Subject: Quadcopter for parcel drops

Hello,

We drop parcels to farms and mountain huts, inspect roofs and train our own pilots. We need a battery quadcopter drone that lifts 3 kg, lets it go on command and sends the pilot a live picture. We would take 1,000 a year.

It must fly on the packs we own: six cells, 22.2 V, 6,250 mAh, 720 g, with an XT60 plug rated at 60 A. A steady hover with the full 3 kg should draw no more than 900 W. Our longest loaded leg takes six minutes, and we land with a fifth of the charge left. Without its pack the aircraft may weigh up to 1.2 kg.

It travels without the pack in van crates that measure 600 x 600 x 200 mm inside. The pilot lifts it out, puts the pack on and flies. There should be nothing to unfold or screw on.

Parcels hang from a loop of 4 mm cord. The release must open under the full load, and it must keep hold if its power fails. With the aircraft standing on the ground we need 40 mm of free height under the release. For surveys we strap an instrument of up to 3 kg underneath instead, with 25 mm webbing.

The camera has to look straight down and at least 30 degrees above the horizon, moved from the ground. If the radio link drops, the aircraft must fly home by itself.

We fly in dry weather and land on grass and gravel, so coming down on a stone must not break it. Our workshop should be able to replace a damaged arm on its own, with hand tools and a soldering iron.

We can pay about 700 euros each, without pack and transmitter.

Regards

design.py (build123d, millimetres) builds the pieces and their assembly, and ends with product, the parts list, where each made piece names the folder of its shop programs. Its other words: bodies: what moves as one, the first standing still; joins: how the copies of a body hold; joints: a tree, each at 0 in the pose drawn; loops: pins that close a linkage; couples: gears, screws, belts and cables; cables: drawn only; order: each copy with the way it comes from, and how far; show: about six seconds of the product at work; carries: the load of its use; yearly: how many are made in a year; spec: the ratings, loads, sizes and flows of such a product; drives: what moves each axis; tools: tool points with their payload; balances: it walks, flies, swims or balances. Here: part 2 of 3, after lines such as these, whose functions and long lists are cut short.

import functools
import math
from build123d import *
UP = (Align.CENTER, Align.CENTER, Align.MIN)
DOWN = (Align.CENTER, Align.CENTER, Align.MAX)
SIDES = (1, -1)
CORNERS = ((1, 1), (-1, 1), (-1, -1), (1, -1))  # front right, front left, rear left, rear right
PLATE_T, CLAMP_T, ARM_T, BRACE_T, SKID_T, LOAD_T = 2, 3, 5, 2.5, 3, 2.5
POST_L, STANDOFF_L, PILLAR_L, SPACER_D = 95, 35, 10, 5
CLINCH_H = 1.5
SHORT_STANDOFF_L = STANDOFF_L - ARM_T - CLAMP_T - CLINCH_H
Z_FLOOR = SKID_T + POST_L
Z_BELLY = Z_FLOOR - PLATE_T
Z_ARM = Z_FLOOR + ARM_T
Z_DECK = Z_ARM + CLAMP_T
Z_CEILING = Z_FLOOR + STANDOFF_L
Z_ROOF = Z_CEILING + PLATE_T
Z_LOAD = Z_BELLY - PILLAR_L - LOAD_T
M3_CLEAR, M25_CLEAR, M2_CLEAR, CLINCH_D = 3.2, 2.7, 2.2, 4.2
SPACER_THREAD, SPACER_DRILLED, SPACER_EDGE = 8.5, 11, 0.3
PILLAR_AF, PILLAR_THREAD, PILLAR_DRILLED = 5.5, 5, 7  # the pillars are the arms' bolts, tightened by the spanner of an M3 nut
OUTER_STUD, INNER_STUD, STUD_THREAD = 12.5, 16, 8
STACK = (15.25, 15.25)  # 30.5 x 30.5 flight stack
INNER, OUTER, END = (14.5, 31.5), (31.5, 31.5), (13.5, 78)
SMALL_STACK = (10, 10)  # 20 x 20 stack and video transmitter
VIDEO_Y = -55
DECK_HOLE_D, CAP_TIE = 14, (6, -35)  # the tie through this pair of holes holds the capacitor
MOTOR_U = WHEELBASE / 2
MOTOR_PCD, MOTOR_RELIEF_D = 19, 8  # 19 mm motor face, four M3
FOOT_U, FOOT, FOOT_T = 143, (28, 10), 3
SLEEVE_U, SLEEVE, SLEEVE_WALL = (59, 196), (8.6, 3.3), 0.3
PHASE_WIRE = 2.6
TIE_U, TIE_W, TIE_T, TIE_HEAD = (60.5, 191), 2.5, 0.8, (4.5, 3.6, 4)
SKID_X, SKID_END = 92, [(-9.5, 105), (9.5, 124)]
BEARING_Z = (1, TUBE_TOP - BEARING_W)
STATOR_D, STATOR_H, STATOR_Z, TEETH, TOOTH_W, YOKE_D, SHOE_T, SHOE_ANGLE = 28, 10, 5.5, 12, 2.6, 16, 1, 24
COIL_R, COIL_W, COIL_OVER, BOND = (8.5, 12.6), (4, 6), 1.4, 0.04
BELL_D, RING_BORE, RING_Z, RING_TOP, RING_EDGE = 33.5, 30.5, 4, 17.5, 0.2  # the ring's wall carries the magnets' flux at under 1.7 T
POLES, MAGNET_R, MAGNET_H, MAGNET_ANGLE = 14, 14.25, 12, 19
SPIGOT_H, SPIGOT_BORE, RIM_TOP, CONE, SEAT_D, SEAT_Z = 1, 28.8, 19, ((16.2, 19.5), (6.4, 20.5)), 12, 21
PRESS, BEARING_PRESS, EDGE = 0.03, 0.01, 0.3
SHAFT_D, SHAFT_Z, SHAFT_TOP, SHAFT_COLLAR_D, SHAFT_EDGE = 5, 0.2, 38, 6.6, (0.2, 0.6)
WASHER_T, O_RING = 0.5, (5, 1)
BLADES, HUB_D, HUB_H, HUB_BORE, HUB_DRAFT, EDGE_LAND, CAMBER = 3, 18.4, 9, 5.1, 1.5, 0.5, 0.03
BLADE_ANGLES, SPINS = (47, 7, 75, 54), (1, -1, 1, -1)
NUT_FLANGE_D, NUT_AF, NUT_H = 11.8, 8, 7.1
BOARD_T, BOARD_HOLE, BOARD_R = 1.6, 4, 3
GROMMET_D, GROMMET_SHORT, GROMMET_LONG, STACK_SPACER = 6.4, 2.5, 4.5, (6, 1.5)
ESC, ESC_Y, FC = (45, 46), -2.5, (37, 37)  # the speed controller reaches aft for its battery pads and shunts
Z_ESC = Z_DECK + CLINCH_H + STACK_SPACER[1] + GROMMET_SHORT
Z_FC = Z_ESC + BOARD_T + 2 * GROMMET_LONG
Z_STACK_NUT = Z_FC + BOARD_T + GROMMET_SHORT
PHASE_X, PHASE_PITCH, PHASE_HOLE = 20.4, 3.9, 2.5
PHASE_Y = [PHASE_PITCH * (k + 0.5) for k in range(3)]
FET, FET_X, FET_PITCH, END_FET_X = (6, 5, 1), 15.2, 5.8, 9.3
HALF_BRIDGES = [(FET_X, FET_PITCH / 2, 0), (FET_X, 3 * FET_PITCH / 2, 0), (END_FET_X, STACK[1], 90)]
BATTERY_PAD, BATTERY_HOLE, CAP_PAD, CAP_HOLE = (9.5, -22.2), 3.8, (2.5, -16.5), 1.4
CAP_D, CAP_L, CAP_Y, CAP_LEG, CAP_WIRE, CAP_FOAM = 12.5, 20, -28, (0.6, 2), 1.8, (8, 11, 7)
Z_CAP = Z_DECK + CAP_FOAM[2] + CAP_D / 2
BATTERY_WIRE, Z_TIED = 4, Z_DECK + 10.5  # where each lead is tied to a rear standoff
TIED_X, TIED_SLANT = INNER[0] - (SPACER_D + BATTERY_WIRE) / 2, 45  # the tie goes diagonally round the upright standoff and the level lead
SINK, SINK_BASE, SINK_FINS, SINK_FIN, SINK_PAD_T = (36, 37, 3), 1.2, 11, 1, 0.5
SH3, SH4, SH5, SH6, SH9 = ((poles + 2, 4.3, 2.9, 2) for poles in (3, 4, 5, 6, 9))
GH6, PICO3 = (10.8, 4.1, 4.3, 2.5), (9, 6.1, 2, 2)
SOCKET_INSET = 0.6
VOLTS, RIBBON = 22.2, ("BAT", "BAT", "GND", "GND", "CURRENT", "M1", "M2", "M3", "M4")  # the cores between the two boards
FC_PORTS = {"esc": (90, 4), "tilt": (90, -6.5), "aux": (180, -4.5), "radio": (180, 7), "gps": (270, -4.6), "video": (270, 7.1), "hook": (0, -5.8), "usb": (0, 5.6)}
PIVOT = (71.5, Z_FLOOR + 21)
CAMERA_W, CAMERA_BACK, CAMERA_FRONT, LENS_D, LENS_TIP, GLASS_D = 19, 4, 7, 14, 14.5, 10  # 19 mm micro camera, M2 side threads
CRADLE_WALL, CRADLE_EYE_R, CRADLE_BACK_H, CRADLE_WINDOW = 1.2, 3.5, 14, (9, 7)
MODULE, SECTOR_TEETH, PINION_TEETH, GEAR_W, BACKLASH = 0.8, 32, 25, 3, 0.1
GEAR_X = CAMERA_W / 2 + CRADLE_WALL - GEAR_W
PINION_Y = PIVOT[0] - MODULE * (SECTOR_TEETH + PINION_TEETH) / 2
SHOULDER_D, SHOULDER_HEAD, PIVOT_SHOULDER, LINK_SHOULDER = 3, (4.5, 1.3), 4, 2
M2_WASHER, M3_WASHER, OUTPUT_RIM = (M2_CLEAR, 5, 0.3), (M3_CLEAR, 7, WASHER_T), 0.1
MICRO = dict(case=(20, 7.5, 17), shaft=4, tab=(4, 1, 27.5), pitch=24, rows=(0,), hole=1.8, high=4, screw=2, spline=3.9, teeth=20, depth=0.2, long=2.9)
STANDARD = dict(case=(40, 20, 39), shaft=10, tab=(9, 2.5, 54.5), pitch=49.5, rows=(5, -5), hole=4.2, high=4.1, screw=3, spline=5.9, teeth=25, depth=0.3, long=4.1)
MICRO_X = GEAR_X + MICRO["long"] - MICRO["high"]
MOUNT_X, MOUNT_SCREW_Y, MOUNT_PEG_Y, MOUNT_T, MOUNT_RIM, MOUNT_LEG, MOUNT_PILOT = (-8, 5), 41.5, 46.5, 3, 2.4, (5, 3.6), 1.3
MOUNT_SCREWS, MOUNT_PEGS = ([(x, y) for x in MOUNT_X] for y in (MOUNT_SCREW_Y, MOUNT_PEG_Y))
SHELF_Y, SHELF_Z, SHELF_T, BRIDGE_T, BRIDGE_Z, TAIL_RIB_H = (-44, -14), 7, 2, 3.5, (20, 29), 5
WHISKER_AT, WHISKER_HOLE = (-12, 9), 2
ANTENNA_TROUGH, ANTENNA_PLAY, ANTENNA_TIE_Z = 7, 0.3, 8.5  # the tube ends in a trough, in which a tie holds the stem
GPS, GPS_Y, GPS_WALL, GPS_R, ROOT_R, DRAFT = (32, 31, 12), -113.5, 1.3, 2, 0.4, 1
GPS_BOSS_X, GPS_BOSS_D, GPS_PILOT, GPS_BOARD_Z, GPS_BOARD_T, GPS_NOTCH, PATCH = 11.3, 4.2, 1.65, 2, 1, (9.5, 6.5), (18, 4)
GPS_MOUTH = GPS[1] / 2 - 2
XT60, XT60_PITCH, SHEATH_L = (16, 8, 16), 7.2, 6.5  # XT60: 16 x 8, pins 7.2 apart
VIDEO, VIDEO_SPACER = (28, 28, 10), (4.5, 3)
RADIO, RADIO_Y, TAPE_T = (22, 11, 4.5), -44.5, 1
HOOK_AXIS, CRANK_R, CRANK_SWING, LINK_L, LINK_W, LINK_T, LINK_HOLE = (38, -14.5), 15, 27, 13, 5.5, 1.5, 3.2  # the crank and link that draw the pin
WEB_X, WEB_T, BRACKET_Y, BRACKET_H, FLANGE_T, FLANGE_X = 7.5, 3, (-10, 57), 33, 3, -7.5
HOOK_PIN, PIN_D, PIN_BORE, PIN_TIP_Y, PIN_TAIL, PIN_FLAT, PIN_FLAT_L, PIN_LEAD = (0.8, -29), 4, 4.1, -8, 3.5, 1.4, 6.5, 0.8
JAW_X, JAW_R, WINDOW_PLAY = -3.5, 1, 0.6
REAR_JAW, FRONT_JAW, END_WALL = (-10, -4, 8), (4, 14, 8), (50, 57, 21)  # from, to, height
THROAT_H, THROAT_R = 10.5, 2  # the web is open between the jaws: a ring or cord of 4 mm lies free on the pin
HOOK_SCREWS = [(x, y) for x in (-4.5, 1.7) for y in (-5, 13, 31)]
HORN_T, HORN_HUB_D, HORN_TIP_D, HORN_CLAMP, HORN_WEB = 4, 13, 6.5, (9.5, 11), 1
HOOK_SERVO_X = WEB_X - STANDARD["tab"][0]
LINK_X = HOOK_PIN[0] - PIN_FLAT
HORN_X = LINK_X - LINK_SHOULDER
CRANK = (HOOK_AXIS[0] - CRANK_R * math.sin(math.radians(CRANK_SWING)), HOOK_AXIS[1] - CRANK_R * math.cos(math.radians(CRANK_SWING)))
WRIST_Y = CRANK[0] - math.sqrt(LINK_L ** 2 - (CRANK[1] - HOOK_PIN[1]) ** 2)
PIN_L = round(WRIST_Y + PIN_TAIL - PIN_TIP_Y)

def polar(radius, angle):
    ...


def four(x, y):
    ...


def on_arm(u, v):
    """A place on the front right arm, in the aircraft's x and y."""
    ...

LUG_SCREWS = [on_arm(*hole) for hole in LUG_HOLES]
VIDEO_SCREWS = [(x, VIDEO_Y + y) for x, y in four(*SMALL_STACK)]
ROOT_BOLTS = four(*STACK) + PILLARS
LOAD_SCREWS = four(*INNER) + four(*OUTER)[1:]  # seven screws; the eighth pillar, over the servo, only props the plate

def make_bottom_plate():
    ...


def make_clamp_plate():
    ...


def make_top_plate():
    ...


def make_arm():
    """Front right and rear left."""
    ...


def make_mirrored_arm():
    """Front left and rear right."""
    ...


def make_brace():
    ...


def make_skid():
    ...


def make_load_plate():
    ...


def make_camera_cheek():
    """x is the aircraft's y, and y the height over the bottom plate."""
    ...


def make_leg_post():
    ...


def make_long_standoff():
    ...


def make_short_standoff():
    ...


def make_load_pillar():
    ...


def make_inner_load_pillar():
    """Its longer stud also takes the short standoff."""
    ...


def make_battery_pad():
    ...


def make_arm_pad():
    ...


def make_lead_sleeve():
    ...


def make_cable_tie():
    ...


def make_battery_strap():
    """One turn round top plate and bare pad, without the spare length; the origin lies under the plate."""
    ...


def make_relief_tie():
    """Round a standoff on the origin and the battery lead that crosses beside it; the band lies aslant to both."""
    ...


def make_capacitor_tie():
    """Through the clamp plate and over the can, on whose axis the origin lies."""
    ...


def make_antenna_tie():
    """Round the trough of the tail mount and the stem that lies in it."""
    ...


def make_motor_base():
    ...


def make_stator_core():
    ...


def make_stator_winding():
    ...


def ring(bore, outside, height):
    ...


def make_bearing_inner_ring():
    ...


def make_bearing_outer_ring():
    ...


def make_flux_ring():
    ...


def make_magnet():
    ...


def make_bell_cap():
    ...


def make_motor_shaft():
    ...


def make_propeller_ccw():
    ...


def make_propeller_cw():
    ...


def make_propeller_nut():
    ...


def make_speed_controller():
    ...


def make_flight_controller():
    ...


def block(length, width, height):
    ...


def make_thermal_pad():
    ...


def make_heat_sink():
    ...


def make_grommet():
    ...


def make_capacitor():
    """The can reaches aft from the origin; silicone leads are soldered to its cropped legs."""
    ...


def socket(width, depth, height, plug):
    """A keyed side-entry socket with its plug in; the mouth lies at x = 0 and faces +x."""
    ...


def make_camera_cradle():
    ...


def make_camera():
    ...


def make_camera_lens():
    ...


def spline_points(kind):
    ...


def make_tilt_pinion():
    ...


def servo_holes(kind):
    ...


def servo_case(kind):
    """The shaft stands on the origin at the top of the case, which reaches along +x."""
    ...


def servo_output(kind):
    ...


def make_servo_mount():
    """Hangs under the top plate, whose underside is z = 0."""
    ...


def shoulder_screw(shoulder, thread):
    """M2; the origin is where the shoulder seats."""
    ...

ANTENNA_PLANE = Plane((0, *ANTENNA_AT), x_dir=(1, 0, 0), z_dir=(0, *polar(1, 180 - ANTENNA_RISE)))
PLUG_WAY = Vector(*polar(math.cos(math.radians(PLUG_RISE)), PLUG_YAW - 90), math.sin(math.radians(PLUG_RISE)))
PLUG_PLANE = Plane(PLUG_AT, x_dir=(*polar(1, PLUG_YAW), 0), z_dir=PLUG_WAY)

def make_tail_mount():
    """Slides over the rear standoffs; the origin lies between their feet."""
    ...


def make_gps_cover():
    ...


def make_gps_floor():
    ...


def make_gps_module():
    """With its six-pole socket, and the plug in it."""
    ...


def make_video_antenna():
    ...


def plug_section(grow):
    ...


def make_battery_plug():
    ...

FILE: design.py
def make_plug_sheath():
    with BuildPart() as sheath:
        for height, grow in ((0, -0.8), (SHEATH_L, 0)):
            with BuildSketch(Plane.XY.offset(height)):
                add(plug_section(grow))
        loft()
        with Locations(*[(side * XT60_PITCH / 2, 0) for side in SIDES]):
            Hole(2.1)
    return sheath.part


def make_video_transmitter():
    with BuildPart() as unit:
        with BuildSketch():
            RectangleRounded(*VIDEO[:2], 2.5)
        extrude(amount=VIDEO[2])
        with Locations((0, 0, VIDEO[2])), GridLocations(3, 0, 8, 1):
            Box(1.6, VIDEO[1], 2, align=DOWN, mode=Mode.SUBTRACT)
        with Locations(*four(*SMALL_STACK)):
            Cylinder(1, 4.5, align=UP, mode=Mode.SUBTRACT)
    return unit.part


# ---------------------------------------------------------------- release hook

def bracket_islands():
    """What stands on the web, seen along x: the flange, the two jaws that carry the pin, and the end wall."""
    flange = [(BRACKET_Y[0], -FLANGE_T), (BRACKET_Y[1], -FLANGE_T), (BRACKET_Y[1], 0), (BRACKET_Y[0], 0)]
    return flange, [[(a, -BRACKET_H), (b, -BRACKET_H), (b, h - BRACKET_H), (a, h - BRACKET_H)] for a, b, h in (REAR_JAW, FRONT_JAW, END_WALL)]


def hook_throat():
    """Seen along x; it runs out below the jaws."""
    width = FRONT_JAW[0] - REAR_JAW[1]
    with BuildSketch(mode=Mode.PRIVATE) as throat, Locations((REAR_JAW[1], THROAT_H - BRACKET_H)):
        RectangleRounded(width, THROAT_H + 2 * THROAT_R, THROAT_R, align=(Align.MIN, Align.MAX))
    return throat.sketch


def make_hook_bracket():
    flange, jaws = bracket_islands()
    length, width, _ = STANDARD["case"]
    with BuildPart() as bracket:
        with BuildSketch(Plane.YZ.offset(WEB_X)):
            with Locations((sum(BRACKET_Y) / 2, -BRACKET_H / 2)):
                Rectangle(BRACKET_Y[1] - BRACKET_Y[0], BRACKET_H)
            with Locations((HOOK_AXIS[0] - length / 2 + STANDARD["shaft"], HOOK_AXIS[1])):
                RectangleRounded(length + WINDOW_PLAY, width + WINDOW_PLAY, 1.8, mode=Mode.SUBTRACT)
            add(hook_throat(), mode=Mode.SUBTRACT)
        extrude(amount=-WEB_T)
        with BuildSketch(Plane.YZ.offset(WEB_X)):
            Polygon(*flange, align=None)
        extrude(amount=FLANGE_X - WEB_X)
        with BuildSketch(Plane.YZ.offset(WEB_X)) as section:
            for jaw in jaws:
                Polygon(*jaw, align=None)
            fillet(section.vertices().filter_by(lambda v: v.Y > 1 - BRACKET_H and BRACKET_Y[0] < v.X < BRACKET_Y[1]), JAW_R)
        extrude(amount=JAW_X - WEB_X)
        with Locations(Plane((HOOK_PIN[0], 0, HOOK_PIN[1]), z_dir=(0, 1, 0))):
            Hole(PIN_BORE / 2)
        with Locations(*[Plane((WEB_X, HOOK_AXIS[0] - y, HOOK_AXIS[1] + z), z_dir=(1, 0, 0)) for y, z in servo_holes(STANDARD)]):
            Hole(1.5)
        with Locations(*HOOK_SCREWS):
            Hole(1.25, depth=FLANGE_T)
    return bracket.part


def make_hook_pin():
    """Along z from its tail; the flat faces -x."""
    with BuildPart() as pin:
        Cylinder(PIN_D / 2, PIN_L, align=UP)
        chamfer(pin.edges().sort_by(Axis.Z)[-1], PIN_LEAD)
        chamfer(pin.edges().sort_by(Axis.Z)[0], EDGE)
        with Locations((-PIN_FLAT, 0, 0)):
            Box(PIN_D, PIN_D, PIN_FLAT_L, align=(Align.MAX, Align.CENTER, Align.MIN), mode=Mode.SUBTRACT)
        with Locations(Plane((0, 0, PIN_TAIL), z_dir=(1, 0, 0))):
            Hole(1)
    return pin.part


def make_hook_link():
    with BuildPart() as link:
        with BuildSketch(), Locations((LINK_L / 2, 0)):
            SlotCenterToCenter(LINK_L, LINK_W)
        extrude(amount=LINK_T)
        with Locations((0, 0), (LINK_L, 0)):
            Hole(LINK_HOLE / 2)
    return link.part


def make_servo_horn():
    with BuildPart() as horn:
        with BuildSketch():
            Circle(HORN_HUB_D / 2)
            with Locations((CRANK_R, 0)):
                Circle(HORN_TIP_D / 2)
            Polygon((0, -HORN_HUB_D / 2 + 1), (CRANK_R, -HORN_TIP_D / 2), (CRANK_R, HORN_TIP_D / 2), (0, HORN_HUB_D / 2 - 1), align=None)
            RectangleRounded(*HORN_CLAMP, 1.5, align=(Align.MAX, Align.CENTER))
        extrude(amount=HORN_T)
        with BuildSketch():
            Polygon(*spline_points(STANDARD), align=None)
        extrude(amount=HORN_T - HORN_WEB, mode=Mode.SUBTRACT)
        Hole(M3_CLEAR / 2)
        with Locations((CRANK_R, 0)):
            Hole(1)
    return horn.part


# ---------------------------------------------------------------- standard parts

def screw(d, length, head_d, head_h, key, form):
    """The origin lies under the head; a countersunk screw's on top of it."""
    r, rim = d / 2, head_d / 2
    head = {"button": [(r, 0), (rim, 0), (rim, 0.15 * head_h), (0.91 * rim, 0.4 * head_h), (0.7 * rim, 0.77 * head_h), (0.42 * rim, head_h), (0, head_h)],
            "pan": [(r, 0), (rim, 0), (rim, 0.45 * head_h), (0.85 * rim, 0.8 * head_h), (0.6 * rim, head_h), (0, head_h)],
            "cap": [(r, 0), (rim, 0), (rim, 0.9 * head_h), (0.92 * rim, head_h), (0, head_h)],
            "sunk": [(r, r - rim), (rim, 0), (0, 0)]}[form]
    with BuildPart() as part:
        with BuildSketch(Plane.XZ):
            Polygon((0, -length), (0.76 * r, -length), (r, 0.24 * r - length), *head, align=None)
        revolve(axis=Axis.Z)
        with BuildSketch(Plane.XY.offset(head_h)):
            if form == "pan":
                Rectangle(key, key / 4)
                Rectangle(key / 4, key)
            else:
                RegularPolygon(key / 2, 6, major_radius=False)
        extrude(amount=-0.38 * d, mode=Mode.SUBTRACT)
    return part.part


def button_m3(length):
    return screw(3, length, 5.7, 1.65, 2, "button")


def hex_nut(d, flats, height, insert=0):
    with BuildPart() as nut:
        with BuildSketch():
            RegularPolygon(flats / 2, 6, major_radius=False)
        extrude(amount=height)
        if insert:
            Cone(flats / 2, flats / 2 - 0.5, height + insert, align=UP)
        Hole(d / 2)
    return nut.part


def make_press_nut():
    with BuildPart() as nut:
        Cylinder(3.15, CLINCH_H, align=UP)
        Cylinder(CLINCH_D / 2, 0.9, align=DOWN)
        Hole(1.5)
    return nut.part


def make_o_ring():
    with BuildPart() as seal:
        Torus(sum(O_RING) / 2, O_RING[1] / 2)
    return seal.part


# ---------------------------------------------------------------- places

FLIP = Rot(180, 0, 0)
ARM_ANGLES = (45, 135, 225, 315)
ON_ARM = [Pos(0, 0, Z_ARM) * Rot(0, 0, angle) for angle in ARM_ANGLES]
MOTORS = [arm * Pos(MOTOR_U, 0, 0) for arm in ON_ARM]
ROTORS = [motor * Rot(0, 0, blade - angle) for motor, blade, angle in zip(MOTORS, BLADE_ANGLES, ARM_ANGLES)]
POSTS = [(a * x, b * y) for a, b in CORNERS for x, y in LUG_SCREWS]
MOTOR_SCREWS = [motor * Pos(*polar(MOTOR_PCD / 2, angle), -ARM_T) * FLIP for motor in MOTORS for angle in ARM_ANGLES]
ESC_FACES = (Pos(0, 0, Z_ESC + BOARD_T), Pos(0, 0, Z_ESC) * FLIP)
FETS = [face * Pos(*at) * Rot(0, 0, turn) for face in ESC_FACES for x, y, turn in HALF_BRIDGES for at in four(x, y)]
CAMERA_AT = Pos(0, *PIVOT)
TILT_SERVO = Plane((MICRO_X, PINION_Y, PIVOT[1]), x_dir=(0, -1, 0), z_dir=(1, 0, 0)).location
PINION_AT = Plane((GEAR_X, PINION_Y, PIVOT[1]), x_dir=(0, 1, 0), z_dir=(1, 0, 0)).location
TAIL = Pos(0, -END[1], Z_FLOOR)
GPS_AT = Pos(0, GPS_Y, Z_FLOOR + SHELF_Z)
HOOK = Pos(0, 0, Z_LOAD)
HOOK_SERVO = HOOK * Plane((HOOK_SERVO_X, *HOOK_AXIS), x_dir=(0, -1, 0), z_dir=(-1, 0, 0)).location
HORN_AT = HOOK_SERVO * Rot(0, 0, CRANK_SWING - 90)
HORN_Z = HOOK_SERVO_X - HORN_X
LINK_AT = HOOK * Plane((LINK_X - (LINK_SHOULDER - LINK_T) / 2, *CRANK), x_dir=(0, WRIST_Y - CRANK[0], HOOK_PIN[1] - CRANK[1]), z_dir=(-1, 0, 0)).location
ESC_PORT = Pos(0, ESC_Y + ESC[1] / 2 - SOCKET_INSET, Z_ESC + BOARD_T) * Rot(0, 0, 90)


def port(name):
    facing, left = FC_PORTS[name]
    return Pos(0, 0, Z_FC + BOARD_T) * Rot(0, 0, facing) * Pos(FC[0] / 2 - SOCKET_INSET, left, 0)


def along_x(x, y, z, way):
    return Plane((x, y, z), z_dir=(way, 0, 0)).location


def spot(place, *point):
    return [round(v, 2) for v in (place * Pos(*point)).position]


# ---------------------------------------------------------------- wiring

def over(x, y, height):
    """A point at that height over the bottom plate."""
    return x, y, Z_FLOOR + height


def lead(d, finish, *points, start=None, end=None, last="frame"):
    """A cable through these points, which heads from each toward the next."""
    p = [Vector(*point) for point in points]
    ways = [Vector(*start) if start else p[1] - p[0], *[(b - a).normalized() + (c - b).normalized() for a, b, c in zip(p, p[1:], p[2:])], Vector(*end) if end else p[-1] - p[-2]]
    bodies = ["frame"] * (len(p) - 1) + [last]
    return {"d": d, "finish": finish, "through": [[body, list(at), list(way.normalized())] for body, at, way in zip(bodies, p, ways)]}


def cores(d, finishes, across, *points, **ends):
    """The single cores of a lead, side by side."""
    shifts = [Vector(*across).normalized() * d * (k - (len(finishes) - 1) / 2) for k in range(len(finishes))]
    return [lead(d, finish, *[tuple(Vector(*point) + shift) for point in points], **ends) for finish, shift in zip(finishes, shifts)]


def phase_lead(corner, k):
    """16 AWG from a pad of the speed controller, in an arch over the root's stud and nut, through the sleeve, to the winding."""
    a, b = corner
    v, low, pad = (k - 1) * PHASE_WIRE, Z_ARM + SLEEVE[1] / 2, Z_ESC + BOARD_T + PHASE_WIRE / 2
    arm = [(44, v - 3.5, Z_DECK + 5.8), (52, v - 0.6, Z_DECK + 1.8), (SLEEVE_U[0], v, low), (SLEEVE_U[0] + 6, v, low), (SLEEVE_U[1] - 4, v, low), (SLEEVE_U[1], v, low),
           (MOTOR_U - BELL_D / 2, v, Z_ARM + 2), (MOTOR_U - COIL_R[1] + 1, v, Z_ARM + STATOR_Z - COIL_OVER - 1.2)]
    points = [(PHASE_X, PHASE_Y[k], pad), (PHASE_X + 4.5, PHASE_Y[k] + 5, pad), *[(*on_arm(u, v), z) for u, v, z in arm]]
    return lead(PHASE_WIRE, "black rubber", *[(a * x, b * y, z) for x, y, z in points])


def battery_lead(side, finish, *way):
    """12 AWG from the speed controller, through its relief tie, to the plug."""
    return lead(BATTERY_WIRE, finish, (side * BATTERY_PAD[0], BATTERY_PAD[1], Z_ESC + BOARD_T + BATTERY_WIRE / 2), (side * TIED_X, -INNER[1], Z_TIED), *way,
                *[spot(PLUG_PLANE.location, side * XT60_PITCH / 2, 0, z) for z in (0, SHEATH_L)], start=(0, -1, 0.15))


def capacitor_lead(side, finish):
    """20 AWG, which lets the board float while the can is held by the frame."""
    x = side * CAP_PAD[0]
    return lead(CAP_WIRE, finish, (x, CAP_Y + CAP_LEG[1], Z_CAP), (x, CAP_PAD[1] - 6, Z_CAP), (x, CAP_PAD[1], Z_ESC + BOARD_T), start=(0, 1, 0), end=(0, 0, -1))


def mouth(name, size):
    return spot(port(name), size[3], 0, size[2] / 2)


def whisker(side):
    """A 2.4 GHz antenna of the receiver, led out through the tail mount."""
    x, y, height = side * (GPS[0] / 2 + 1), WHISKER_AT[0] - END[1], WHISKER_AT[1]
    return lead(1.1, "light grey plastic", over(side * 10, RADIO_Y - RADIO[1] / 2, 31.5), over(side * 12, -60, 29), over(side * 9, -71, 19), over(side * 6, -80, 11.5),
                over(side * 10, -88.5, 9.3), over(x - side * 2, y, height), over(x + side * 2, y, height), over(side * 36, -98, 12), over(side * 60, -105, 13))


if __name__ == "__main__":
    arm, mirrored_arm, brace, skid, cheek, arm_pad = make_arm(), make_mirrored_arm(), make_brace(), make_skid(), make_camera_cheek(), make_arm_pad()
    post, long_standoff, short_standoff = make_leg_post(), make_long_standoff(), make_short_standoff()
    outer_pillar, inner_pillar, relief_tie, stack_spacer = make_load_pillar(), make_inner_load_pillar(), make_relief_tie(), ring(M3_CLEAR, *STACK_SPACER)
    thermal_pad, heat_sink = make_thermal_pad(), make_heat_sink()
    base, core, winding, flux_ring, magnet = make_motor_base(), make_stator_core(), make_stator_winding(), make_flux_ring(), make_magnet()
    cap, shaft, inner_ring, outer_ring = make_bell_cap(), make_motor_shaft(), make_bearing_inner_ring(), make_bearing_outer_ring()
    prop_nut, o_ring, washer, press_nut = make_propeller_nut(), make_o_ring(), ring(*M3_WASHER), make_press_nut()
    sleeve, tie, grommet, fet, video_spacer = make_lead_sleeve(), make_cable_tie(), make_grommet(), block(*FET), ring(M2_CLEAR, *VIDEO_SPACER)
    m3x6, m3x8, m3x12, m3x35 = (button_m3(length) for length in (6, 8, 12, 35))
    sunk_m3, sunk_m2, cap_m2 = screw(3, 8, 6.7, 0, 2, "sunk"), screw(2, 8, 4.5, 0, 1.3, "sunk"), screw(2, 8, 3.8, 2, 1.5, "cap")
    hook_screw, gps_screw, tab_screw = screw(2.5, 5, 4.7, 1.4, 1.5, "button"), screw(2, 10, 3.8, 1.66, 2, "pan"), screw(1.7, 5, 3.2, 1.4, 1.7, "pan")
    stack_nut, mount_nut, small_washer = hex_nut(3, 5.5, 2.4, 1.6), hex_nut(2, 4, 1.6, 0.6), ring(*M2_WASHER)
    pivot_screw, link_screw = shoulder_screw(PIVOT_SHOULDER, 4), shoulder_screw(LINK_SHOULDER, 3)

    sh9 = socket(*SH9)

    assembly = Compound(children=[
        Pos(0, 0, Z_BELLY) * make_bottom_plate(),  # Bottom plate-1
        *[place * Pos(0, 0, -ARM_T) * arm for place in ON_ARM[0::2]],  # Arm
        *[place * Pos(0, 0, -ARM_T) * mirrored_arm for place in ON_ARM[1::2]],  # Mirrored arm
        Pos(0, 0, Z_ARM) * make_clamp_plate(),  # Clamp plate-1
        Pos(0, 0, Z_CEILING) * make_top_plate(),  # Top plate-1
        Pos(0, 0, Z_ROOF) * make_battery_pad(),  # Battery pad-1
        Pos(0, 0, Z_CEILING) * Rot(0, 0, 90) * make_battery_strap(),  # Battery strap-1
        *[Pos(x, y, Z_DECK) * press_nut for x, y in ROOT_BOLTS],  # Press nut
        *[Pos(x, y, Z_BELLY) * FLIP * m3x35 for x, y in four(*STACK)],  # Stack screw
        *[Pos(x, y, Z_FLOOR) * long_standoff for x, y in four(*END)],  # Long standoff
        *[Pos(x, y, Z_DECK + CLINCH_H) * short_standoff for x, y in four(*INNER)],  # Short standoff
        *[Pos(x, y, Z_BELLY) * FLIP * m3x8 for x, y in four(*END)],  # Bottom screw
        *[Pos(x, y, Z_ROOF) * m3x8 for x, y in four(*END) + four(*INNER)],  # Top screw
        *[Pos(0, 0, Z_FLOOR) * Rot(0, 0, angle) * brace for angle in (0, 180)],  # Brace
        *[Pos(x, y, SKID_T) * post for x, y in POSTS],  # Leg post
        *[Pos(x, y, Z_ARM) * m3x12 for x, y in POSTS],  # Brace screw
        *[Rot(0, 0, angle) * Pos(SKID_X, 0, 0) * skid for angle in (0, 180)],  # Skid
        *[Pos(x, y, 0) * FLIP * sunk_m3 for x, y in POSTS],  # Skid screw
        *[place * Pos(FOOT_U, 0, -ARM_T - FOOT_T) * arm_pad for place in ON_ARM],  # Arm pad
        *[place * Pos(SLEEVE_U[0], 0, 0) * sleeve for place in ON_ARM],  # Lead sleeve
        *[place * Pos(u, 0, 0) * Rot(0, 0, 0 if a == b else 180) * tie for place, (a, b) in zip(ON_ARM, CORNERS) for u in TIE_U],  # Cable tie

        *[motor * base for motor in MOTORS],  # Motor base
        *[place * m3x8 for place in MOTOR_SCREWS],  # Motor screw
        *[motor * core for motor in MOTORS],  # Stator core
        *[motor * winding for motor in MOTORS],  # Stator winding
        *[motor * Pos(0, 0, z) * outer_ring for motor in MOTORS for z in BEARING_Z],  # Bearing outer ring
        *[motor * Pos(0, 0, z) * inner_ring for motor in MOTORS for z in BEARING_Z],  # Bearing inner ring
        *[rotor * shaft for rotor in ROTORS],  # Motor shaft
        *[rotor * cap for rotor in ROTORS],  # Bell cap
        *[rotor * flux_ring for rotor in ROTORS],  # Flux ring
        *[rotor * Rot(0, 0, 360 * k / POLES) * magnet for rotor in ROTORS for k in range(POLES)],  # Magnet
        *[rotor * Pos(0, 0, (SHAFT_Z + BEARING_Z[0]) / 2) * o_ring for rotor in ROTORS],  # Preload O-ring
        *[rotor * Pos(0, 0, SHAFT_Z - WASHER_T) * washer for rotor in ROTORS],  # Shaft washer
        *[rotor * Pos(0, 0, SHAFT_Z - WASHER_T) * FLIP * m3x6 for rotor in ROTORS],  # Shaft screw
        *[rotor * Pos(0, 0, SEAT_Z) * make_propeller_ccw() for rotor in ROTORS[0::2]],  # Propeller CCW
        *[rotor * Pos(0, 0, SEAT_Z) * make_propeller_cw() for rotor in ROTORS[1::2]],  # Propeller CW
        *[rotor * Pos(0, 0, SEAT_Z + HUB_H) * prop_nut for rotor in ROTORS],  # Propeller nut

        Pos(0, 0, Z_ESC) * make_speed_controller(),  # Speed controller-1
        *[place * fet for place in FETS],  # Power transistor
        *[face * Pos(0, 0, FET[2]) * thermal_pad for face in ESC_FACES],  # Thermal pad
        *[face * Pos(0, 0, FET[2] + SINK_PAD_T) * heat_sink for face in ESC_FACES],  # Heat sink
        *[Pos(x, y, Z_DECK + CLINCH_H) * stack_spacer for x, y in four(*STACK)],  # Stack spacer
        Pos(0, CAP_Y, Z_CAP) * make_capacitor(),  # Capacitor-1
        Pos(0, CAP_Y - CAP_FOAM[1] / 2, Z_DECK) * block(*CAP_FOAM),  # Capacitor tape-1
        Pos(0, CAP_TIE[1], Z_CAP) * Rot(0, 0, 90) * make_capacitor_tie(),  # Capacitor tie-1
        *[Pos(side * INNER[0], -INNER[1], Z_TIED) * Rot(TIED_SLANT, 0, 0) * Rot(0, side * 90, 0) * relief_tie for side in SIDES],  # Relief tie
        Pos(0, 0, Z_FC) * make_flight_controller(),  # Flight controller-1
        *[Pos(x, y, Z_ESC) * grommet for x, y in four(*STACK)],  # Grommet
        *[Pos(x, y, Z_FC + BOARD_T) * FLIP * grommet for x, y in four(*STACK)],  # Grommet
        *[Pos(x, y, Z_STACK_NUT) * stack_nut for x, y in four(*STACK)],  # Stack nut
        *[place * sh9 for place in (ESC_PORT, port("esc"))],  # Nine-pole socket
        port("radio") * socket(*SH4),  # Four-pole socket-1
        port("video") * socket(*SH5),  # Five-pole socket-1
        port("tilt") * socket(*SH3),  # Tilt socket-1
        port("gps") * socket(*GH6),  # GPS socket-1
        port("hook") * socket(*PICO3),  # Hook socket-1
        Pos(0, RADIO_Y, Z_CEILING - TAPE_T) * block(*RADIO[:2], TAPE_T),  # Foam tape-1
        Pos(0, RADIO_Y, Z_CEILING - TAPE_T - RADIO[2]) * block(*RADIO),  # Radio receiver-1
        Pos(0, VIDEO_Y, Z_FLOOR + VIDEO_SPACER[1]) * make_video_transmitter(),  # Video transmitter-1
        *[Pos(x, y, Z_FLOOR) * video_spacer for x, y in VIDEO_SCREWS],  # Video spacer
        *[Pos(x, y, Z_BELLY) * FLIP * cap_m2 for x, y in VIDEO_SCREWS],  # Video screw

        TAIL * make_tail_mount(),  # Tail mount-1
        TAIL * ANTENNA_PLANE.location * make_video_antenna(),  # Video antenna-1
        TAIL * ANTENNA_PLANE.location * Pos(0, 0, ANTENNA_TIE_Z) * Rot(0, 90, 0) * Rot(-90, 0, 0) * make_antenna_tie(),  # Antenna tie-1
        GPS_AT * make_gps_floor(),  # GPS floor-1
        GPS_AT * Pos(0, 0, GPS_BOARD_Z) * make_gps_module(),  # GPS module-1
        GPS_AT * make_gps_cover(),  # GPS cover-1
        *[GPS_AT * Pos(side * GPS_BOSS_X, 0, -SHELF_T) * FLIP * gps_screw for side in SIDES],  # GPS screw
        PLUG_PLANE.location * make_battery_plug(),  # Battery plug-1
        PLUG_PLANE.location * make_plug_sheath(),  # Plug sheath-1

        *[Plane.YZ.offset(side * END[0] - PLATE_T / 2).location * Pos(0, Z_FLOOR, 0) * cheek for side in SIDES],  # Camera cheek
        CAMERA_AT * make_camera_cradle(),  # Camera cradle-1
        CAMERA_AT * make_camera(),  # Camera-1
        CAMERA_AT * make_camera_lens(),  # Camera lens-1
        *[along_x(side * (CAMERA_W / 2 + CRADLE_WALL), *PIVOT, side) * pivot_screw for side in SIDES],  # Pivot screw
        Pos(0, 0, Z_CEILING) * make_servo_mount(),  # Servo mount-1
        *[Pos(x, y, Z_ROOF) * sunk_m2 for x, y in MOUNT_SCREWS],  # Mount screw
        *[Pos(x, y, Z_CEILING - MOUNT_T) * FLIP * small_washer for x, y in MOUNT_SCREWS],  # Mount washer
        *[Pos(x, y, Z_CEILING - MOUNT_T - M2_WASHER[2]) * FLIP * mount_nut for x, y in MOUNT_SCREWS],  # Mount nut
        TILT_SERVO * servo_case(MICRO),  # Tilt servo-1
        TILT_SERVO * servo_output(MICRO),  # Tilt servo output-1
        *[TILT_SERVO * Pos(x, y, -MICRO["tab"][0]) * tab_screw for x, y in servo_holes(MICRO)],  # Tilt servo screw
        PINION_AT * make_tilt_pinion(),  # Tilt pinion-1
        PINION_AT * Pos(0, 0, GEAR_W) * small_washer,  # Pinion washer-1
        PINION_AT * Pos(0, 0, GEAR_W + M2_WASHER[2]) * screw(2, 3, 3.5, 1.2, 1.3, "button"),  # Pinion screw-1

        *[Pos(x, y, Z_BELLY - PILLAR_L) * outer_pillar for x, y in four(*OUTER)],  # Load pillar
        *[Pos(x, y, Z_BELLY - PILLAR_L) * inner_pillar for x, y in four(*INNER)],  # Inner load pillar
        HOOK * make_load_plate(),  # Load plate-1
        *[HOOK * Pos(x, y, 0) * FLIP * m3x6 for x, y in LOAD_SCREWS],  # Load screw
        HOOK * make_hook_bracket(),  # Hook bracket-1
        *[HOOK * Pos(x, y, LOAD_T) * hook_screw for x, y in HOOK_SCREWS],  # Bracket screw
        HOOK_SERVO * servo_case(STANDARD),  # Hook servo-1
        HORN_AT * servo_output(STANDARD),  # Hook servo output-1
        *[HOOK_SERVO * Pos(x, y, -sum(STANDARD["tab"][:2])) * FLIP * washer for x, y in servo_holes(STANDARD)],  # Hook servo washer
        *[HOOK_SERVO * Pos(x, y, -sum(STANDARD["tab"][:2]) - WASHER_T) * FLIP * m3x6 for x, y in servo_holes(STANDARD)],  # Hook servo screw
        HORN_AT * Pos(0, 0, HORN_Z) * make_servo_horn(),  # Servo horn-1
        HORN_AT * Pos(0, 0, HORN_Z + HORN_T) * m3x6,  # Horn screw-1
        LINK_AT * make_hook_link(),  # Hook link-1
        HOOK * Plane((HOOK_PIN[0], WRIST_Y + PIN_TAIL, HOOK_PIN[1]), x_dir=(1, 0, 0), z_dir=(0, -1, 0)).location * make_hook_pin(),  # Hook pin-1
        HOOK * along_x(HORN_X, *CRANK, 1) * link_screw,  # Link screw-1
        HOOK * along_x(LINK_X, WRIST_Y, HOOK_PIN[1], -1) * link_screw,  # Link screw-2
    ])


def copies(name, *numbers):
    return [f"{name}-{n}" for n in numbers]


def first(name, count):
    return copies(name, *range(1, count + 1))


def share(name, k, each):
    """The copies that belong to corner k."""
    return copies(name, *range(k * each + 1, (k + 1) * each + 1))


def put(names, way=None, travel=20, **more):
    step = {"put": names if isinstance(names, list) else [names], **more}
    return {**step, "from": list(way), "travel": travel} if way else step


def made(folder, material, finish):
    return {"folder": folder, "material": material, "finish": finish}


def bought(name, finish, material=None, grams=None, **more):
    return {"bought": name, "finish": finish, **({"material": material, "grams": grams} if grams else {}), **more}


def thread(male, d, pitch, start, stop):
    return {"male": male, "d": d, "pitch": pitch, "from": list(start), "to": list(stop)}


def spacer_threads(length):
    return [thread(False, 3, 0.5, (0, 0, 0), (0, 0, SPACER_THREAD)), thread(False, 3, 0.5, (0, 0, length), (0, 0, length - SPACER_THREAD))]


def pillar_threads(stud):
    return [thread(False, 3, 0.5, (0, 0, 0), (0, 0, PILLAR_THREAD)), thread(True, 3, 0.5, (0, 0, PILLAR_L + stud), (0, 0, PILLAR_L + stud - STUD_THREAD))]


ABOVE, BELOW, RIGHT, LEFT, AHEAD, ASTERN = (0, 0, 1), (0, 0, -1), (1, 0, 0), (-1, 0, 0), (0, 1, 0), (0, -1, 0)
ROTOR_NAMES = ("front right rotor", "front left rotor", "rear left rotor", "rear right rotor")
ARMS = ["Arm-1", "Mirrored arm-1", "Arm-2", "Mirrored arm-2"]
PROPELLERS = ("Propeller CCW-1", "Propeller CW-1", "Propeller CCW-2", "Propeller CW-2")
CARBON, BLACK_METAL, BLACK, STEEL, WHITE = "#1f2022 plastic", "#141416 anodised", "#19191a plastic", "stainless steel", "#ece8dc plastic"
RED, WIRE, PALE, YELLOW = "#c8281e plastic", "black rubber", "#d8d8d8 plastic", "#d9a21e plastic"
SERVO_CORES = ("#5a3420 plastic", RED, YELLOW)
LAMINATE, ALUMINIUM, ALLOY = "phenolic laminate", "aluminium 6061-T6", "aluminium 7075-T6"
STATOR = "wound stator 2810, 12 teeth, for a brushless motor 900 rpm/V 22.2 V 1100 W"
MICRO_SERVO, BIG_SERVO = "digital micro servo 6 V 0.18 N m, 180 degrees", "digital servo 20 kg class 6 V 2 N m, 25-tooth spline"
CAMERA, PLUG = "digital FPV camera 19 mm, 1080p, 5 V 1 W", "XT60 battery plug, male, 60 A, with sheath"
BEARING, TIE = {"bought": "BEARING 685"}, bought("cable tie 2.5 x 100", BLACK, "PA6", 0.2, flexible=True)


def rotor_body(k):
    singles = ("Motor shaft", "Bell cap", "Flux ring", "Preload O-ring", "Shaft washer", "Shaft screw", "Propeller nut")
    return [f"{name}-{k + 1}" for name in singles] + share("Magnet", k, POLES) + share("Bearing inner ring", k, 2) + [PROPELLERS[k]]


def motor_joins(k):
    n = k + 1
    return [[f"Stator core-{n}", f"Motor base-{n}", "glue"], [f"Motor shaft-{n}", f"Bell cap-{n}", "press"],
            [f"Flux ring-{n}", f"Bell cap-{n}", "press"], [f"Flux ring-{n}", f"Bell cap-{n}", "glue"],  # the light press centres it, retaining compound holds it
            [f"Shaft screw-{n}", f"Motor shaft-{n}", "glue"],  # threadlocker, as on every screw and stud in metal; the others are not listed
            *[[name, f"Flux ring-{n}", "glue"] for name in share("Magnet", k, POLES)],
            [f"Bearing outer ring-{2 * n - 1}", f"Motor base-{n}", "press"], [f"Bearing inner ring-{2 * n}", f"Motor shaft-{n}", "press"],
            [f"Bearing outer ring-{2 * n}", f"Motor base-{n}", "glue"],  # medium-strength retaining compound, which cures under the preload and keeps the ring from creeping
            [f"Arm pad-{n}", ARMS[k], "glue"], *[[name, other, "tie"] for name in share("Cable tie", k, 2) for other in (ARMS[k], f"Lead sleeve-{n}")]]


def motor_steps(k):
    n = k + 1
    lower, upper = ([f"Bearing outer ring-{i}", f"Bearing inner ring-{i}"] for i in (2 * k + 1, 2 * k + 2))
    return [{"group": f"bell {n}", "steps": [put(f"Bell cap-{n}"), put(f"Motor shaft-{n}", BELOW, 25), put(upper, BELOW), put(f"Flux ring-{n}", BELOW), put(share("Magnet", k, POLES), BELOW)]},
            {"group": f"motor {n}", "steps": [put(f"Motor base-{n}"), put(lower, BELOW), put([f"Stator core-{n}", f"Stator winding-{n}"], ABOVE),
                                              put(f"@bell {n}", ABOVE, 25), put(f"Preload O-ring-{n}", BELOW), put(f"Shaft washer-{n}", BELOW), put(f"Shaft screw-{n}", BELOW)]},
            put(f"@motor {n}", ABOVE), put(share("Motor screw", k, 4), BELOW)]


ESC_TOP, ESC_BENEATH = (share("Power transistor", k, len(FETS) // 2) for k in range(2))
FC_SOCKETS = ["Nine-pole socket-2", "Four-pole socket-1", "Five-pole socket-1", "Tilt socket-1", "GPS socket-1", "Hook socket-1"]
HOOK_PIN_AT = [HOOK_PIN[0], (REAR_JAW[1] + FRONT_JAW[0]) / 2, Z_LOAD + HOOK_PIN[1]]
PIN_TRAVEL = 2 * (HOOK_AXIS[0] - CRANK[0])
TILT_RATIO = SECTOR_TEETH / PINION_TEETH
ROTOR_SPEED = 900 * VOLTS * 6  # degrees a second at 900 rpm a volt

product = {
    "name": "Cargo quadcopter",
    "yearly": 1000,
    "pieces": {
        "Bottom plate": made("bottom_plate", ALUMINIUM, BLACK_METAL),
        "Clamp plate": made("clamp_plate", ALUMINIUM, BLACK_METAL),  # soft enough for the press nuts to clinch
        "Top plate": made("top_plate", LAMINATE, CARBON),
        "Arm": made("arm", ALLOY, BLACK_METAL),
        "Mirrored arm": made("mirrored_arm", ALLOY, BLACK_METAL),
        "Brace": made("brace", LAMINATE, CARBON),
        "Skid": made("skid", "FR4", CARBON),  # phenolic laminate would break on a stone
        "Load plate": made("load_plate", LAMINATE, CARBON),
        "Camera cheek": made("camera_cheek", LAMINATE, CARBON),
        "Leg post": {**made("leg_post", ALUMINIUM, BLACK_METAL), "threads": spacer_threads(POST_L)},
        "Long standoff": {**made("long_standoff", ALUMINIUM, BLACK_METAL), "threads": spacer_threads(STANDOFF_L)},
        "Short standoff": {**made("short_standoff", ALUMINIUM, BLACK_METAL), "threads": spacer_threads(SHORT_STANDOFF_L)},
        "Load pillar": {**made("load_pillar", ALLOY, BLACK_METAL), "threads": pillar_threads(OUTER_STUD)},
        "Inner load pillar": {**made("inner_load_pillar", ALLOY, BLACK_METAL), "threads": pillar_threads(INNER_STUD)},
        "Battery pad": made("battery_pad", "rubber EPDM", "#2c2c2e plastic"),
        "Arm pad": made("arm_pad", "rubber EPDM", "black rubber"),
        "Motor base": made("motor_base", ALLOY, BLACK_METAL),
        "Bell cap": made("bell_cap", ALLOY, BLACK_METAL),
        "Flux ring": made("flux_ring", "mild steel S235", "#262628 paint"),
        "Motor shaft": made("motor_shaft", "stainless steel 420", STEEL),
        "Propeller CCW": made("propeller_ccw", "PA6-GF30", BLACK),
        "Propeller CW": made("propeller_cw", "PA6-GF30", BLACK),
        "Speed controller": made("speed_controller", "FR4", BLACK),
        "Flight controller": made("flight_controller", "FR4", BLACK),
        "Heat sink": made("heat_sink", "aluminium 6063-T6", BLACK_METAL),
        "Tail mount": made("tail_mount", "PA12", BLACK),
        "GPS cover": made("gps_cover", "ASA", "#202022 plastic"),
        "GPS floor": made("gps_floor", "ASA", "#202022 plastic"),
        "Camera cradle": made("camera_cradle", "PA12", BLACK),
        "Servo mount": made("servo_mount", "PA12", BLACK),
        "Tilt pinion": made("tilt_pinion", "acetal (POM)", BLACK),
        "Hook bracket": made("hook_bracket", ALUMINIUM, "aluminium"),
        "Hook pin": made("hook_pin", "stainless steel 303", STEEL),
        "Hook link": made("hook_link", "stainless steel 304", STEEL),

        "Stator core": bought(STATOR, "#4b5a50 paint", "electrical steel M270-35A", 16),
        "Stator winding": bought(STATOR, "copper", "copper", 15),
        "Magnet": bought("arc magnet N52H 12 x 4.9 x 1, nickel plated", "nickel", "neodymium", 0.43),
        "Bearing outer ring": BEARING,
        "Bearing inner ring": BEARING,
        "Preload O-ring": {"bought": "ORING 5x1"},
        "Shaft washer": {"bought": "ISO7089 M3"},
        # right-handed on all four rotors: the nylon insert locks it, and its friction drives the propeller
        "Propeller nut": bought("DIN6926 M5 flanged lock nut with nylon insert", "blackened steel", "steel", 1.8, threads=[thread(False, 5, 0.8, (0, 0, 0), (0, 0, NUT_H))]),
        "Lead sleeve": bought("flat heat-shrink sleeve 8 x 137", "#2a2a2a plastic", "polyolefin", 1),
        "Cable tie": TIE,
        "Relief tie": TIE,
        "Antenna tie": TIE,
        "Capacitor tie": TIE,
        "Battery strap": bought("hook-and-loop strap 20 x 250", BLACK, "PA6", 3, flexible=True),
        "Capacitor tape": bought("self-adhesive foam strip 8 x 11 x 7", "dark grey plastic", "foam", 0.1),
        "Power transistor": bought("MOSFET CSD18509Q5B 40 V 100 A, 1.2 milliohm, 5 x 6", BLACK, "epoxy", 0.1),
        "Thermal pad": bought("adhesive thermal pad 0.5, cut to the heat sink", "#8d99a6 plastic", "silicone", 1.2),
        "Capacitor": bought("electrolytic capacitor 1000 uF 35 V, low ESR, 12.5 x 20", "#14202c plastic", "aluminium", 3.8),
        "Grommet": bought("silicone damping grommet M3 x 8.6", "#8a3fc4 plastic", "silicone", 0.2),
        "Nine-pole socket": bought("JST SH 1.0 socket with plug, 9 poles, 1 A", WHITE, "PA6", 0.3),
        "Four-pole socket": bought("JST SH 1.0 socket with plug, 4 poles, 1 A", WHITE, "PA6", 0.2),
        "Five-pole socket": bought("JST SH 1.0 socket with plug, 5 poles, 1 A", WHITE, "PA6", 0.22),
        "Tilt socket": bought("JST SH 1.0 socket with plug, 3 poles, 1 A", WHITE, "PA6", 0.15),
        "GPS socket": bought("JST GH 1.25 socket with plug, 6 poles, 1 A", WHITE, "PA6", 0.4),
        "Hook socket": bought("Molex Pico-Lock 1.5 socket with plug, 3 poles, 3 A", WHITE, "PA6", 0.3),
        "Foam tape": bought("double-sided foam tape 22 x 11 x 1", "dark grey plastic", "foam", 0.1),
        "Radio receiver": bought("radio receiver 2.4 GHz, 5 V 0.2 W", BLACK, "FR4", 2.5),
        "Video transmitter": bought("digital video transmitter 5.8 GHz, 7 to 26 V 6 W, 20 x 20 holes", "#1b1b22 paint", "aluminium", 16,
                                    threads=[thread(False, 2, 0.4, (x, y, 0), (x, y, 4.5)) for x, y in four(*SMALL_STACK)]),
        "Video spacer": bought("spacer M2 x 3", "#8a3fc4 paint", "aluminium", 0.1),
        "Video antenna": bought("circular antenna 5.8 GHz, stubby, with coaxial lead", BLACK, "PC", 4),
        "GPS module": bought("GNSS receiver module with compass and 18 mm patch, 5 V 0.25 W", "#c9b99a plastic", "FR4", 9),
        "Battery plug": bought(PLUG, "#f2c21a plastic", "PA6", 3.5),
        "Plug sheath": bought(PLUG, "#6c6c70 plastic", "PA6", 0.7),
        "Camera": bought(CAMERA, BLACK, "ABS", 6, threads=[thread(False, 2, 0.4, (side * CAMERA_W / 2, 0, 0), (side * (CAMERA_W / 2 - 4), 0, 0)) for side in SIDES]),
        "Camera lens": bought(CAMERA, "#3a3f9c plastic", "glass", 0.3),
        "Tilt servo": bought(MICRO_SERVO, BLACK_METAL, "aluminium", 5.6),
        "Tilt servo output": bought(MICRO_SERVO, STEEL, "steel", 0.4, threads=[thread(False, 2, 0.4, (0, 0, MICRO["high"]), (0, 0, MICRO["high"] - 4))]),
        "Hook servo": bought(BIG_SERVO, BLACK, "PA6-GF30", 58),
        "Hook servo output": bought(BIG_SERVO, "brass", "brass", 1.4, threads=[thread(False, 3, 0.5, (0, 0, STANDARD["high"]), (0, 0, STANDARD["high"] - 6))]),
        "Servo horn": bought("aluminium servo horn, 25 teeth, 15 mm", "#1590b8 paint", "aluminium", 2.5, threads=[thread(False, 2, 0.4, (CRANK_R, 0, 0), (CRANK_R, 0, HORN_T))]),
        "Pivot screw": bought("shoulder screw M2, shoulder 3 x 4", "blackened steel", "steel", 0.45, threads=[thread(True, 2, 0.4, (0, 0, 0), (0, 0, -4))]),
        "Link screw": bought("shoulder screw M2, shoulder 3 x 2", "blackened steel", "steel", 0.3, threads=[thread(True, 2, 0.4, (0, 0, 0), (0, 0, -3))]),
        "Press nut": bought("CLINCH M3", STEEL),
        "Stack screw": bought("ISO7380 M3x35", STEEL),
        "Stack nut": bought("ISO10511 M3", STEEL),
        "Stack spacer": bought("nylon spacer 3.2 x 6 x 1.5", BLACK, "PA6", 0.04),
        "Bottom screw": bought("ISO7380 M3x8", STEEL),
        "Top screw": bought("ISO7380 M3x8", STEEL),
        "Load screw": bought("ISO7380 M3x6", "blackened steel"),
        "Motor screw": bought("ISO7380 M3x8", "blackened steel"),
        "Brace screw": bought("ISO7380 M3x12", STEEL),
        "Skid screw": bought("ISO10642 M3x8", STEEL),
        "Shaft screw": bought("ISO7380 M3x6", STEEL),
        "Hook servo washer": bought("ISO7089 M3", STEEL),
        "Hook servo screw": bought("ISO7380 M3x6", STEEL),
        "Horn screw": bought("ISO7380 M3x6", STEEL),
        "Bracket screw": bought("ISO7380 M2.5x5", "blackened steel"),
        "Video screw": bought("ISO4762 M2x8", "blackened steel"),
        "Mount screw": bought("ISO10642 M2x8", "blackened steel"),
        "Mount washer": bought("ISO7089 M2", STEEL),
        "Mount nut": bought("ISO10511 M2", STEEL),
        "Pinion washer": bought("ISO7089 M2", STEEL),
        "Pinion screw": bought("button head screw M2 x 3", STEEL, "steel", 0.12, threads=[thread(True, 2, 0.4, (0, 0, 0), (0, 0, -3))]),
        "Tilt servo screw": bought("TAPPING 1.7x5", "blackened steel"),
        "GPS screw": bought("TAPPING 2x10", "blackened steel"),
    },
    "bodies": {
        "frame": ["Bottom plate-1"],
        **{name: rotor_body(k) for k, name in enumerate(ROTOR_NAMES)},
        "camera": ["Camera cradle-1", "Camera-1", "Camera lens-1", *first("Pivot screw", 2)],
        "pinion": ["Tilt servo output-1", "Tilt pinion-1", "Pinion washer-1", "Pinion screw-1"],
        "horn": ["Hook servo output-1", "Servo horn-1", "Horn screw-1", "Link screw-1"],
        "link": ["Hook link-1"],
        "pin": ["Hook pin-1", "Link screw-2"],
    },
    "joins": [
        *[join for k in range(4) for join in motor_joins(k)],
        *[[name, "Clamp plate-1", "press"] for name in first("Press nut", len(ROOT_BOLTS))],  # self-clinching, set after anodising
        *[[name, "Speed controller-1", "solder"] for name in [*first("Power transistor", len(FETS)), "Nine-pole socket-1"]],
        *[[name, f"Thermal pad-{n}", "glue"] for n, fets in ((1, ESC_TOP), (2, ESC_BENEATH)) for name in [*fets, f"Heat sink-{n}"]],
        *[[name, "Flight controller-1", "solder"] for name in FC_SOCKETS],
        ["Battery strap-1", "Top plate-1", "tie"], ["Battery strap-1", "Battery pad-1", "tie"],
        ["Battery pad-1", "Top plate-1", "glue"], ["Foam tape-1", "Top plate-1", "glue"], ["Radio receiver-1", "Foam tape-1", "glue"],
        ["Capacitor tape-1", "Clamp plate-1", "glue"], ["Capacitor tie-1", "Clamp plate-1", "tie"], ["Capacitor tie-1", "Capacitor-1", "tie"],
        ["Relief tie-1", "Short standoff-4", "tie"], ["Relief tie-2", "Short standoff-3", "tie"],
        ["Antenna tie-1", "Video antenna-1", "tie"], ["Antenna tie-1", "Tail mount-1", "tie"],
        ["Servo mount-1", "Top plate-1", "press"],
    ],
    "joints": [
        *[{"name": name, "type": "hinge", "on": "frame", "moves": name, "at": spot(MOTORS[k], 0, 0, STATOR_Z), "axis": [0, 0, SPINS[k]]} for k, name in enumerate(ROTOR_NAMES)],
        {"name": "camera tilt", "type": "hinge", "on": "frame", "moves": "camera", "at": [0, *PIVOT], "axis": RIGHT, "range": [-90, 45]},
        {"name": "tilt servo", "type": "hinge", "on": "frame", "moves": "pinion", "at": spot(TILT_SERVO, 0, 0, 0), "axis": RIGHT},
        {"name": "hook", "type": "hinge", "on": "frame", "moves": "horn", "at": spot(HOOK_SERVO, 0, 0, 0), "axis": RIGHT, "range": [0, 2 * CRANK_SWING]},
        {"name": "hook link", "type": "hinge", "on": "horn", "moves": "link", "at": spot(LINK_AT, 0, 0, LINK_T / 2), "axis": LEFT},
        {"name": "hook pin", "type": "slide", "on": "frame", "moves": "pin", "at": HOOK_PIN_AT, "axis": AHEAD},
    ],
    "loops": [{"between": ["link", "pin"], "at": spot(LINK_AT, LINK_L, 0, LINK_T / 2), "axis": LEFT}],
    "couples": [{"follows": "tilt servo", "drive": "camera tilt", "ratio": -TILT_RATIO, "between": ["Tilt pinion-1", "Camera cradle-1"]}],
    "drives": [
        # 10.6 mN m an ampere: 0.3 N m at 28 A in the propeller's wash, 0.5 N m at 47 A for seconds
        *[{"joint": name, "by": [f"Stator core-{k + 1}", f"Flux ring-{k + 1}"], "rated": 0.3, "peak": 0.5, "speed": ROTOR_SPEED} for k, name in enumerate(ROTOR_NAMES)],
        {"joint": "camera tilt", "by": ["Tilt servo-1", "Tilt servo output-1"], "rated": 0.07, "peak": 0.2, "speed": 470},
        {"joint": "hook", "by": ["Hook servo-1", "Hook servo output-1"], "rated": 0.7, "peak": 2, "speed": 400},
    ],
    "tools": [{"on": "Hook bracket-1", "at": HOOK_PIN_AT, "payload_kg": 3}],
    "balances": True,
    "carries": [{"on": ["Hook pin-1"], "newtons": 30}, {"on": ["Battery pad-1"], "newtons": 7}],

    # Battery rail: 22.2 V (25.2 full) from the six-cell pack through the XT60 plug, the only hard disconnect, and 12 AWG; 40 A in loaded hover, 76 A at rated torque, 102 A at 23 N a rotor.
    #   It feeds the four bridges of the speed controller; each drives its motor by three 16 AWG silicone leads, senses the rotor by back voltage and brakes it.
    #   A bridge carries 17 A in loaded hover, 28 A for good and 47 A for seconds; the 40 V transistors of all four then lose 4, 11 and 32 W into the two heat sinks.
    #   The main line has no fuse, which would drop the aircraft. Shunts measure it: the bridges cut each pulse at 200 A and stop a blocked rotor, and the flight controller
    #   holds the mean over a minute to the plug's 60 A, counts the charge used, and flies home on that count or below 21 V.
    #   Braking lifts the rail to 29 V; two flat-clamp suppressors hold spikes to 34 V, under the capacitor's 35, the converters' 36 and the transistors' 40.
    #   The nine-pole ribbon takes this rail (through a 2 A fuse, on doubled cores) and the current signal up to the flight controller, and four throttle signals down.
    # Servo rail: 6 V, 3 A from a converter on the flight controller; a three-core lead to each servo, whose driver and potentiometer are inside it.
    # Logic rail: 5 V, 1 A from a second converter, to the satellite receiver (six cores) and the radio receiver (four); 3.3 V from it for processor and sensors.
    #   The converter and the USB socket each feed it through a Schottky diode, so that neither drives the other.
    # Video rail: 12 V, 0.5 A from a third converter, to the transmitter (five cores, with a ground for the signals), which feeds the camera by its own lead. Stopping is by the radio's disarm switch and the fail-safe.
    # No two sockets of the flight controller take the same plug, so no lead can be put on another's rail.
    # The leads of the tilt servo and the radio receiver lie in loops, so that they are plugged with the top plate laid beside the body.
    "cables": [
        *[phase_lead(corner, k) for corner in CORNERS for k in range(3)],
        battery_lead(-1, RED, over(-9, -53, 17), over(-8, -69, 27), over(-5.5, -79, 35)),
        battery_lead(1, WIRE, over(8.5, -53, 17.5), over(-0.5, -68, 26), over(0, -75.5, 34)),
        capacitor_lead(-1, RED), capacitor_lead(1, WIRE),
        *cores(0.9, [{"BAT": RED, "GND": WIRE}.get(net, PALE) for net in RIBBON], LEFT, spot(ESC_PORT, SH9[3], 0, SH9[2] / 2), over(-2, 26.5, 21.8), mouth("esc", SH9), start=AHEAD, end=ASTERN),
        *cores(0.9, SERVO_CORES, LEFT, mouth("tilt", SH3), over(7, 26, 23.5), over(7.5, 28, 15), over(7, 36, 11), over(6, 44, 8), over(5, 50, 3), over(3, 56, 4.5), over(1, 55, 11),
               over(-2, 46, 12), over(-6, 42, 8.5), over(-7.5, 46, 4), over(-7.5, 55, 7), over(-7.5, 58.5, 16), spot(TILT_SERVO, -MICRO["shaft"], 0, -14), start=AHEAD, end=ASTERN),
        *cores(0.9, (WIRE, RED, PALE, YELLOW), ABOVE, mouth("radio", SH4), over(-25.5, -11, 26), over(-25, -22, 24), over(-24, -38, 22), over(-23, -56, 20), over(-19.5, -63, 24.5),
               over(-17, -56, 30), over(-16.5, -48.5, 31.5), over(-RADIO[0] / 2, RADIO_Y, 31.5), start=LEFT, end=RIGHT),
        *cores(0.9, (RED, WIRE, PALE, YELLOW, WIRE), RIGHT, mouth("video", SH5), over(8, -26, 27.5), over(9, -35, 27), over(12.5, -42, 24.5), over(14, -46, 19), over(12.5, -47, VIDEO_SPACER[1] + VIDEO[2]), start=ASTERN),
        *cores(0.8, (RED, *[PALE] * 4, WIRE), RIGHT, mouth("gps", GH6), over(-6.5, -32, 28.5), over(-6.5, -46, 27.5), over(-3, -54, 22), over(-1, -62, 15.5), over(0, -72, 14.5), over(0, -88, 11.5),
               spot(GPS_AT, 0, GPS_MOUTH + SH6[3], GPS_BOARD_Z + GPS_BOARD_T + SH6[2] / 2), start=ASTERN, end=ASTERN),
        *cores(1.2, SERVO_CORES, (0.5, 1, 0), mouth("hook", PICO3), over(28, -4, 23), over(33, 0, 10), over(36, 3.5, -2), over(41, 14, -11), over(43.5, 42, -20.5), over(39.5, 57, -26),
               spot(HOOK_SERVO, -STANDARD["shaft"], 0, -33), start=RIGHT, end=ASTERN),
        lead(1.1, WIRE, over(5, -61, VIDEO_SPACER[1] + VIDEO[2]), over(3.5, -64.5, 17.5), spot(TAIL * ANTENNA_PLANE.location, 0, 0, -3), end=tuple(ANTENNA_PLANE.z_dir)),
        lead(1.4, WIRE, over(-VIDEO[0] / 2, VIDEO_Y + 4, 9), over(-21, -46.5, 10), over(-22.5, -30, 15), over(-22, 0, 19), over(-21, 21, 20.5), over(-17.5, 35.5, 23.5),
             over(-13.5, 41, 29.5), over(-11, 44.5, 30.5), spot(CAMERA_AT, -2, -CAMERA_BACK, -1.5), start=LEFT, end=AHEAD, last="camera"),
        *[whisker(side) for side in SIDES],
    ],
    "order": [
        put("Bottom plate-1"), put(ARMS, ABOVE),
        {"group": "deck", "steps": [put("Clamp plate-1"), put(first("Press nut", len(ROOT_BOLTS)), ABOVE)]}, put("@deck", ABOVE),
        put(first("Stack screw", 4), BELOW, 40), put(first("Load pillar", 4), BELOW), put(first("Inner load pillar", 4), BELOW),
        put(first("Short standoff", 4), ABOVE), put(first("Long standoff", 4), ABOVE), put(first("Bottom screw", 4), BELOW),
        put(first("Brace", 2), BELOW), put(first("Leg post", 8), BELOW), put(first("Brace screw", 8), ABOVE), put(first("Skid", 2), BELOW), put(first("Skid screw", 8), BELOW),
        *[step for k in range(4) for step in motor_steps(k)],
        put(first("Video spacer", 4), ABOVE), put("Video transmitter-1", ABOVE, 40), put(first("Video screw", 4), BELOW),
        {"group": "speed controller", "steps": [put("Speed controller-1"), put(ESC_TOP, ABOVE), put(ESC_BENEATH, BELOW), put("Nine-pole socket-1", ABOVE), put(first("Grommet", 4), ABOVE),
                                                put("Thermal pad-1", ABOVE), put("Heat sink-1", ABOVE), put("Thermal pad-2", BELOW), put("Heat sink-2", BELOW)]},
        put(first("Stack spacer", 4), ABOVE, 30), put("@speed controller", ABOVE, 30), put(first("Relief tie", 2), in_place="tied"),
        put("Capacitor tape-1", ABOVE), put("Capacitor-1", ABOVE), put("Capacitor tie-1", in_place="tied"),
        put(first("Lead sleeve", 4), ABOVE), put(first("Cable tie", 8), in_place="tied"), put(first("Arm pad", 4), BELOW),
        {"group": "flight controller", "steps": [put("Flight controller-1"), put(FC_SOCKETS, ABOVE), put(copies("Grommet", 5, 6, 7, 8), BELOW)]},
        put("@flight controller", ABOVE), put(first("Stack nut", 4), ABOVE),
        {"group": "tail", "steps": [put("Tail mount-1"), put("GPS floor-1", ABOVE), put("GPS module-1", ABOVE), put("GPS cover-1", ABOVE), put(first("GPS screw", 2), BELOW),
                                    put("Video antenna-1", ANTENNA_PLANE.z_dir, 25), put("Antenna tie-1", in_place="tied")]},
        put("@tail", ABOVE, 40), put(first("Camera cheek", 2), ABOVE),
        {"group": "roof", "steps": [put("Top plate-1"), put(first("Mount screw", 2), ABOVE), put("Servo mount-1", BELOW),
                                    put(first("Mount washer", 2), BELOW), put(first("Mount nut", 2), BELOW),
                                    put(["Tilt servo-1", "Tilt servo output-1"], RIGHT), put(first("Tilt servo screw", 2), RIGHT),
                                    put("Tilt pinion-1", RIGHT), put("Pinion washer-1", RIGHT), put("Pinion screw-1", RIGHT),
                                    put("Foam tape-1", BELOW), put("Radio receiver-1", BELOW), put("Battery pad-1", ABOVE)]},
        put("@roof", ABOVE, 30), put(first("Top screw", 8), ABOVE), put("Battery strap-1", in_place="tied"),
        put(["Battery plug-1", "Plug sheath-1"], PLUG_WAY),
        {"group": "camera", "steps": [put("Camera cradle-1"), put(["Camera-1", "Camera lens-1"], AHEAD)]},
        put("@camera", AHEAD, 30), put("Pivot screw-1", RIGHT), put("Pivot screw-2", LEFT),
        {"group": "carrier", "steps": [put("Load plate-1"), put("Hook bracket-1", BELOW), put(first("Bracket screw", 6), ABOVE)]},
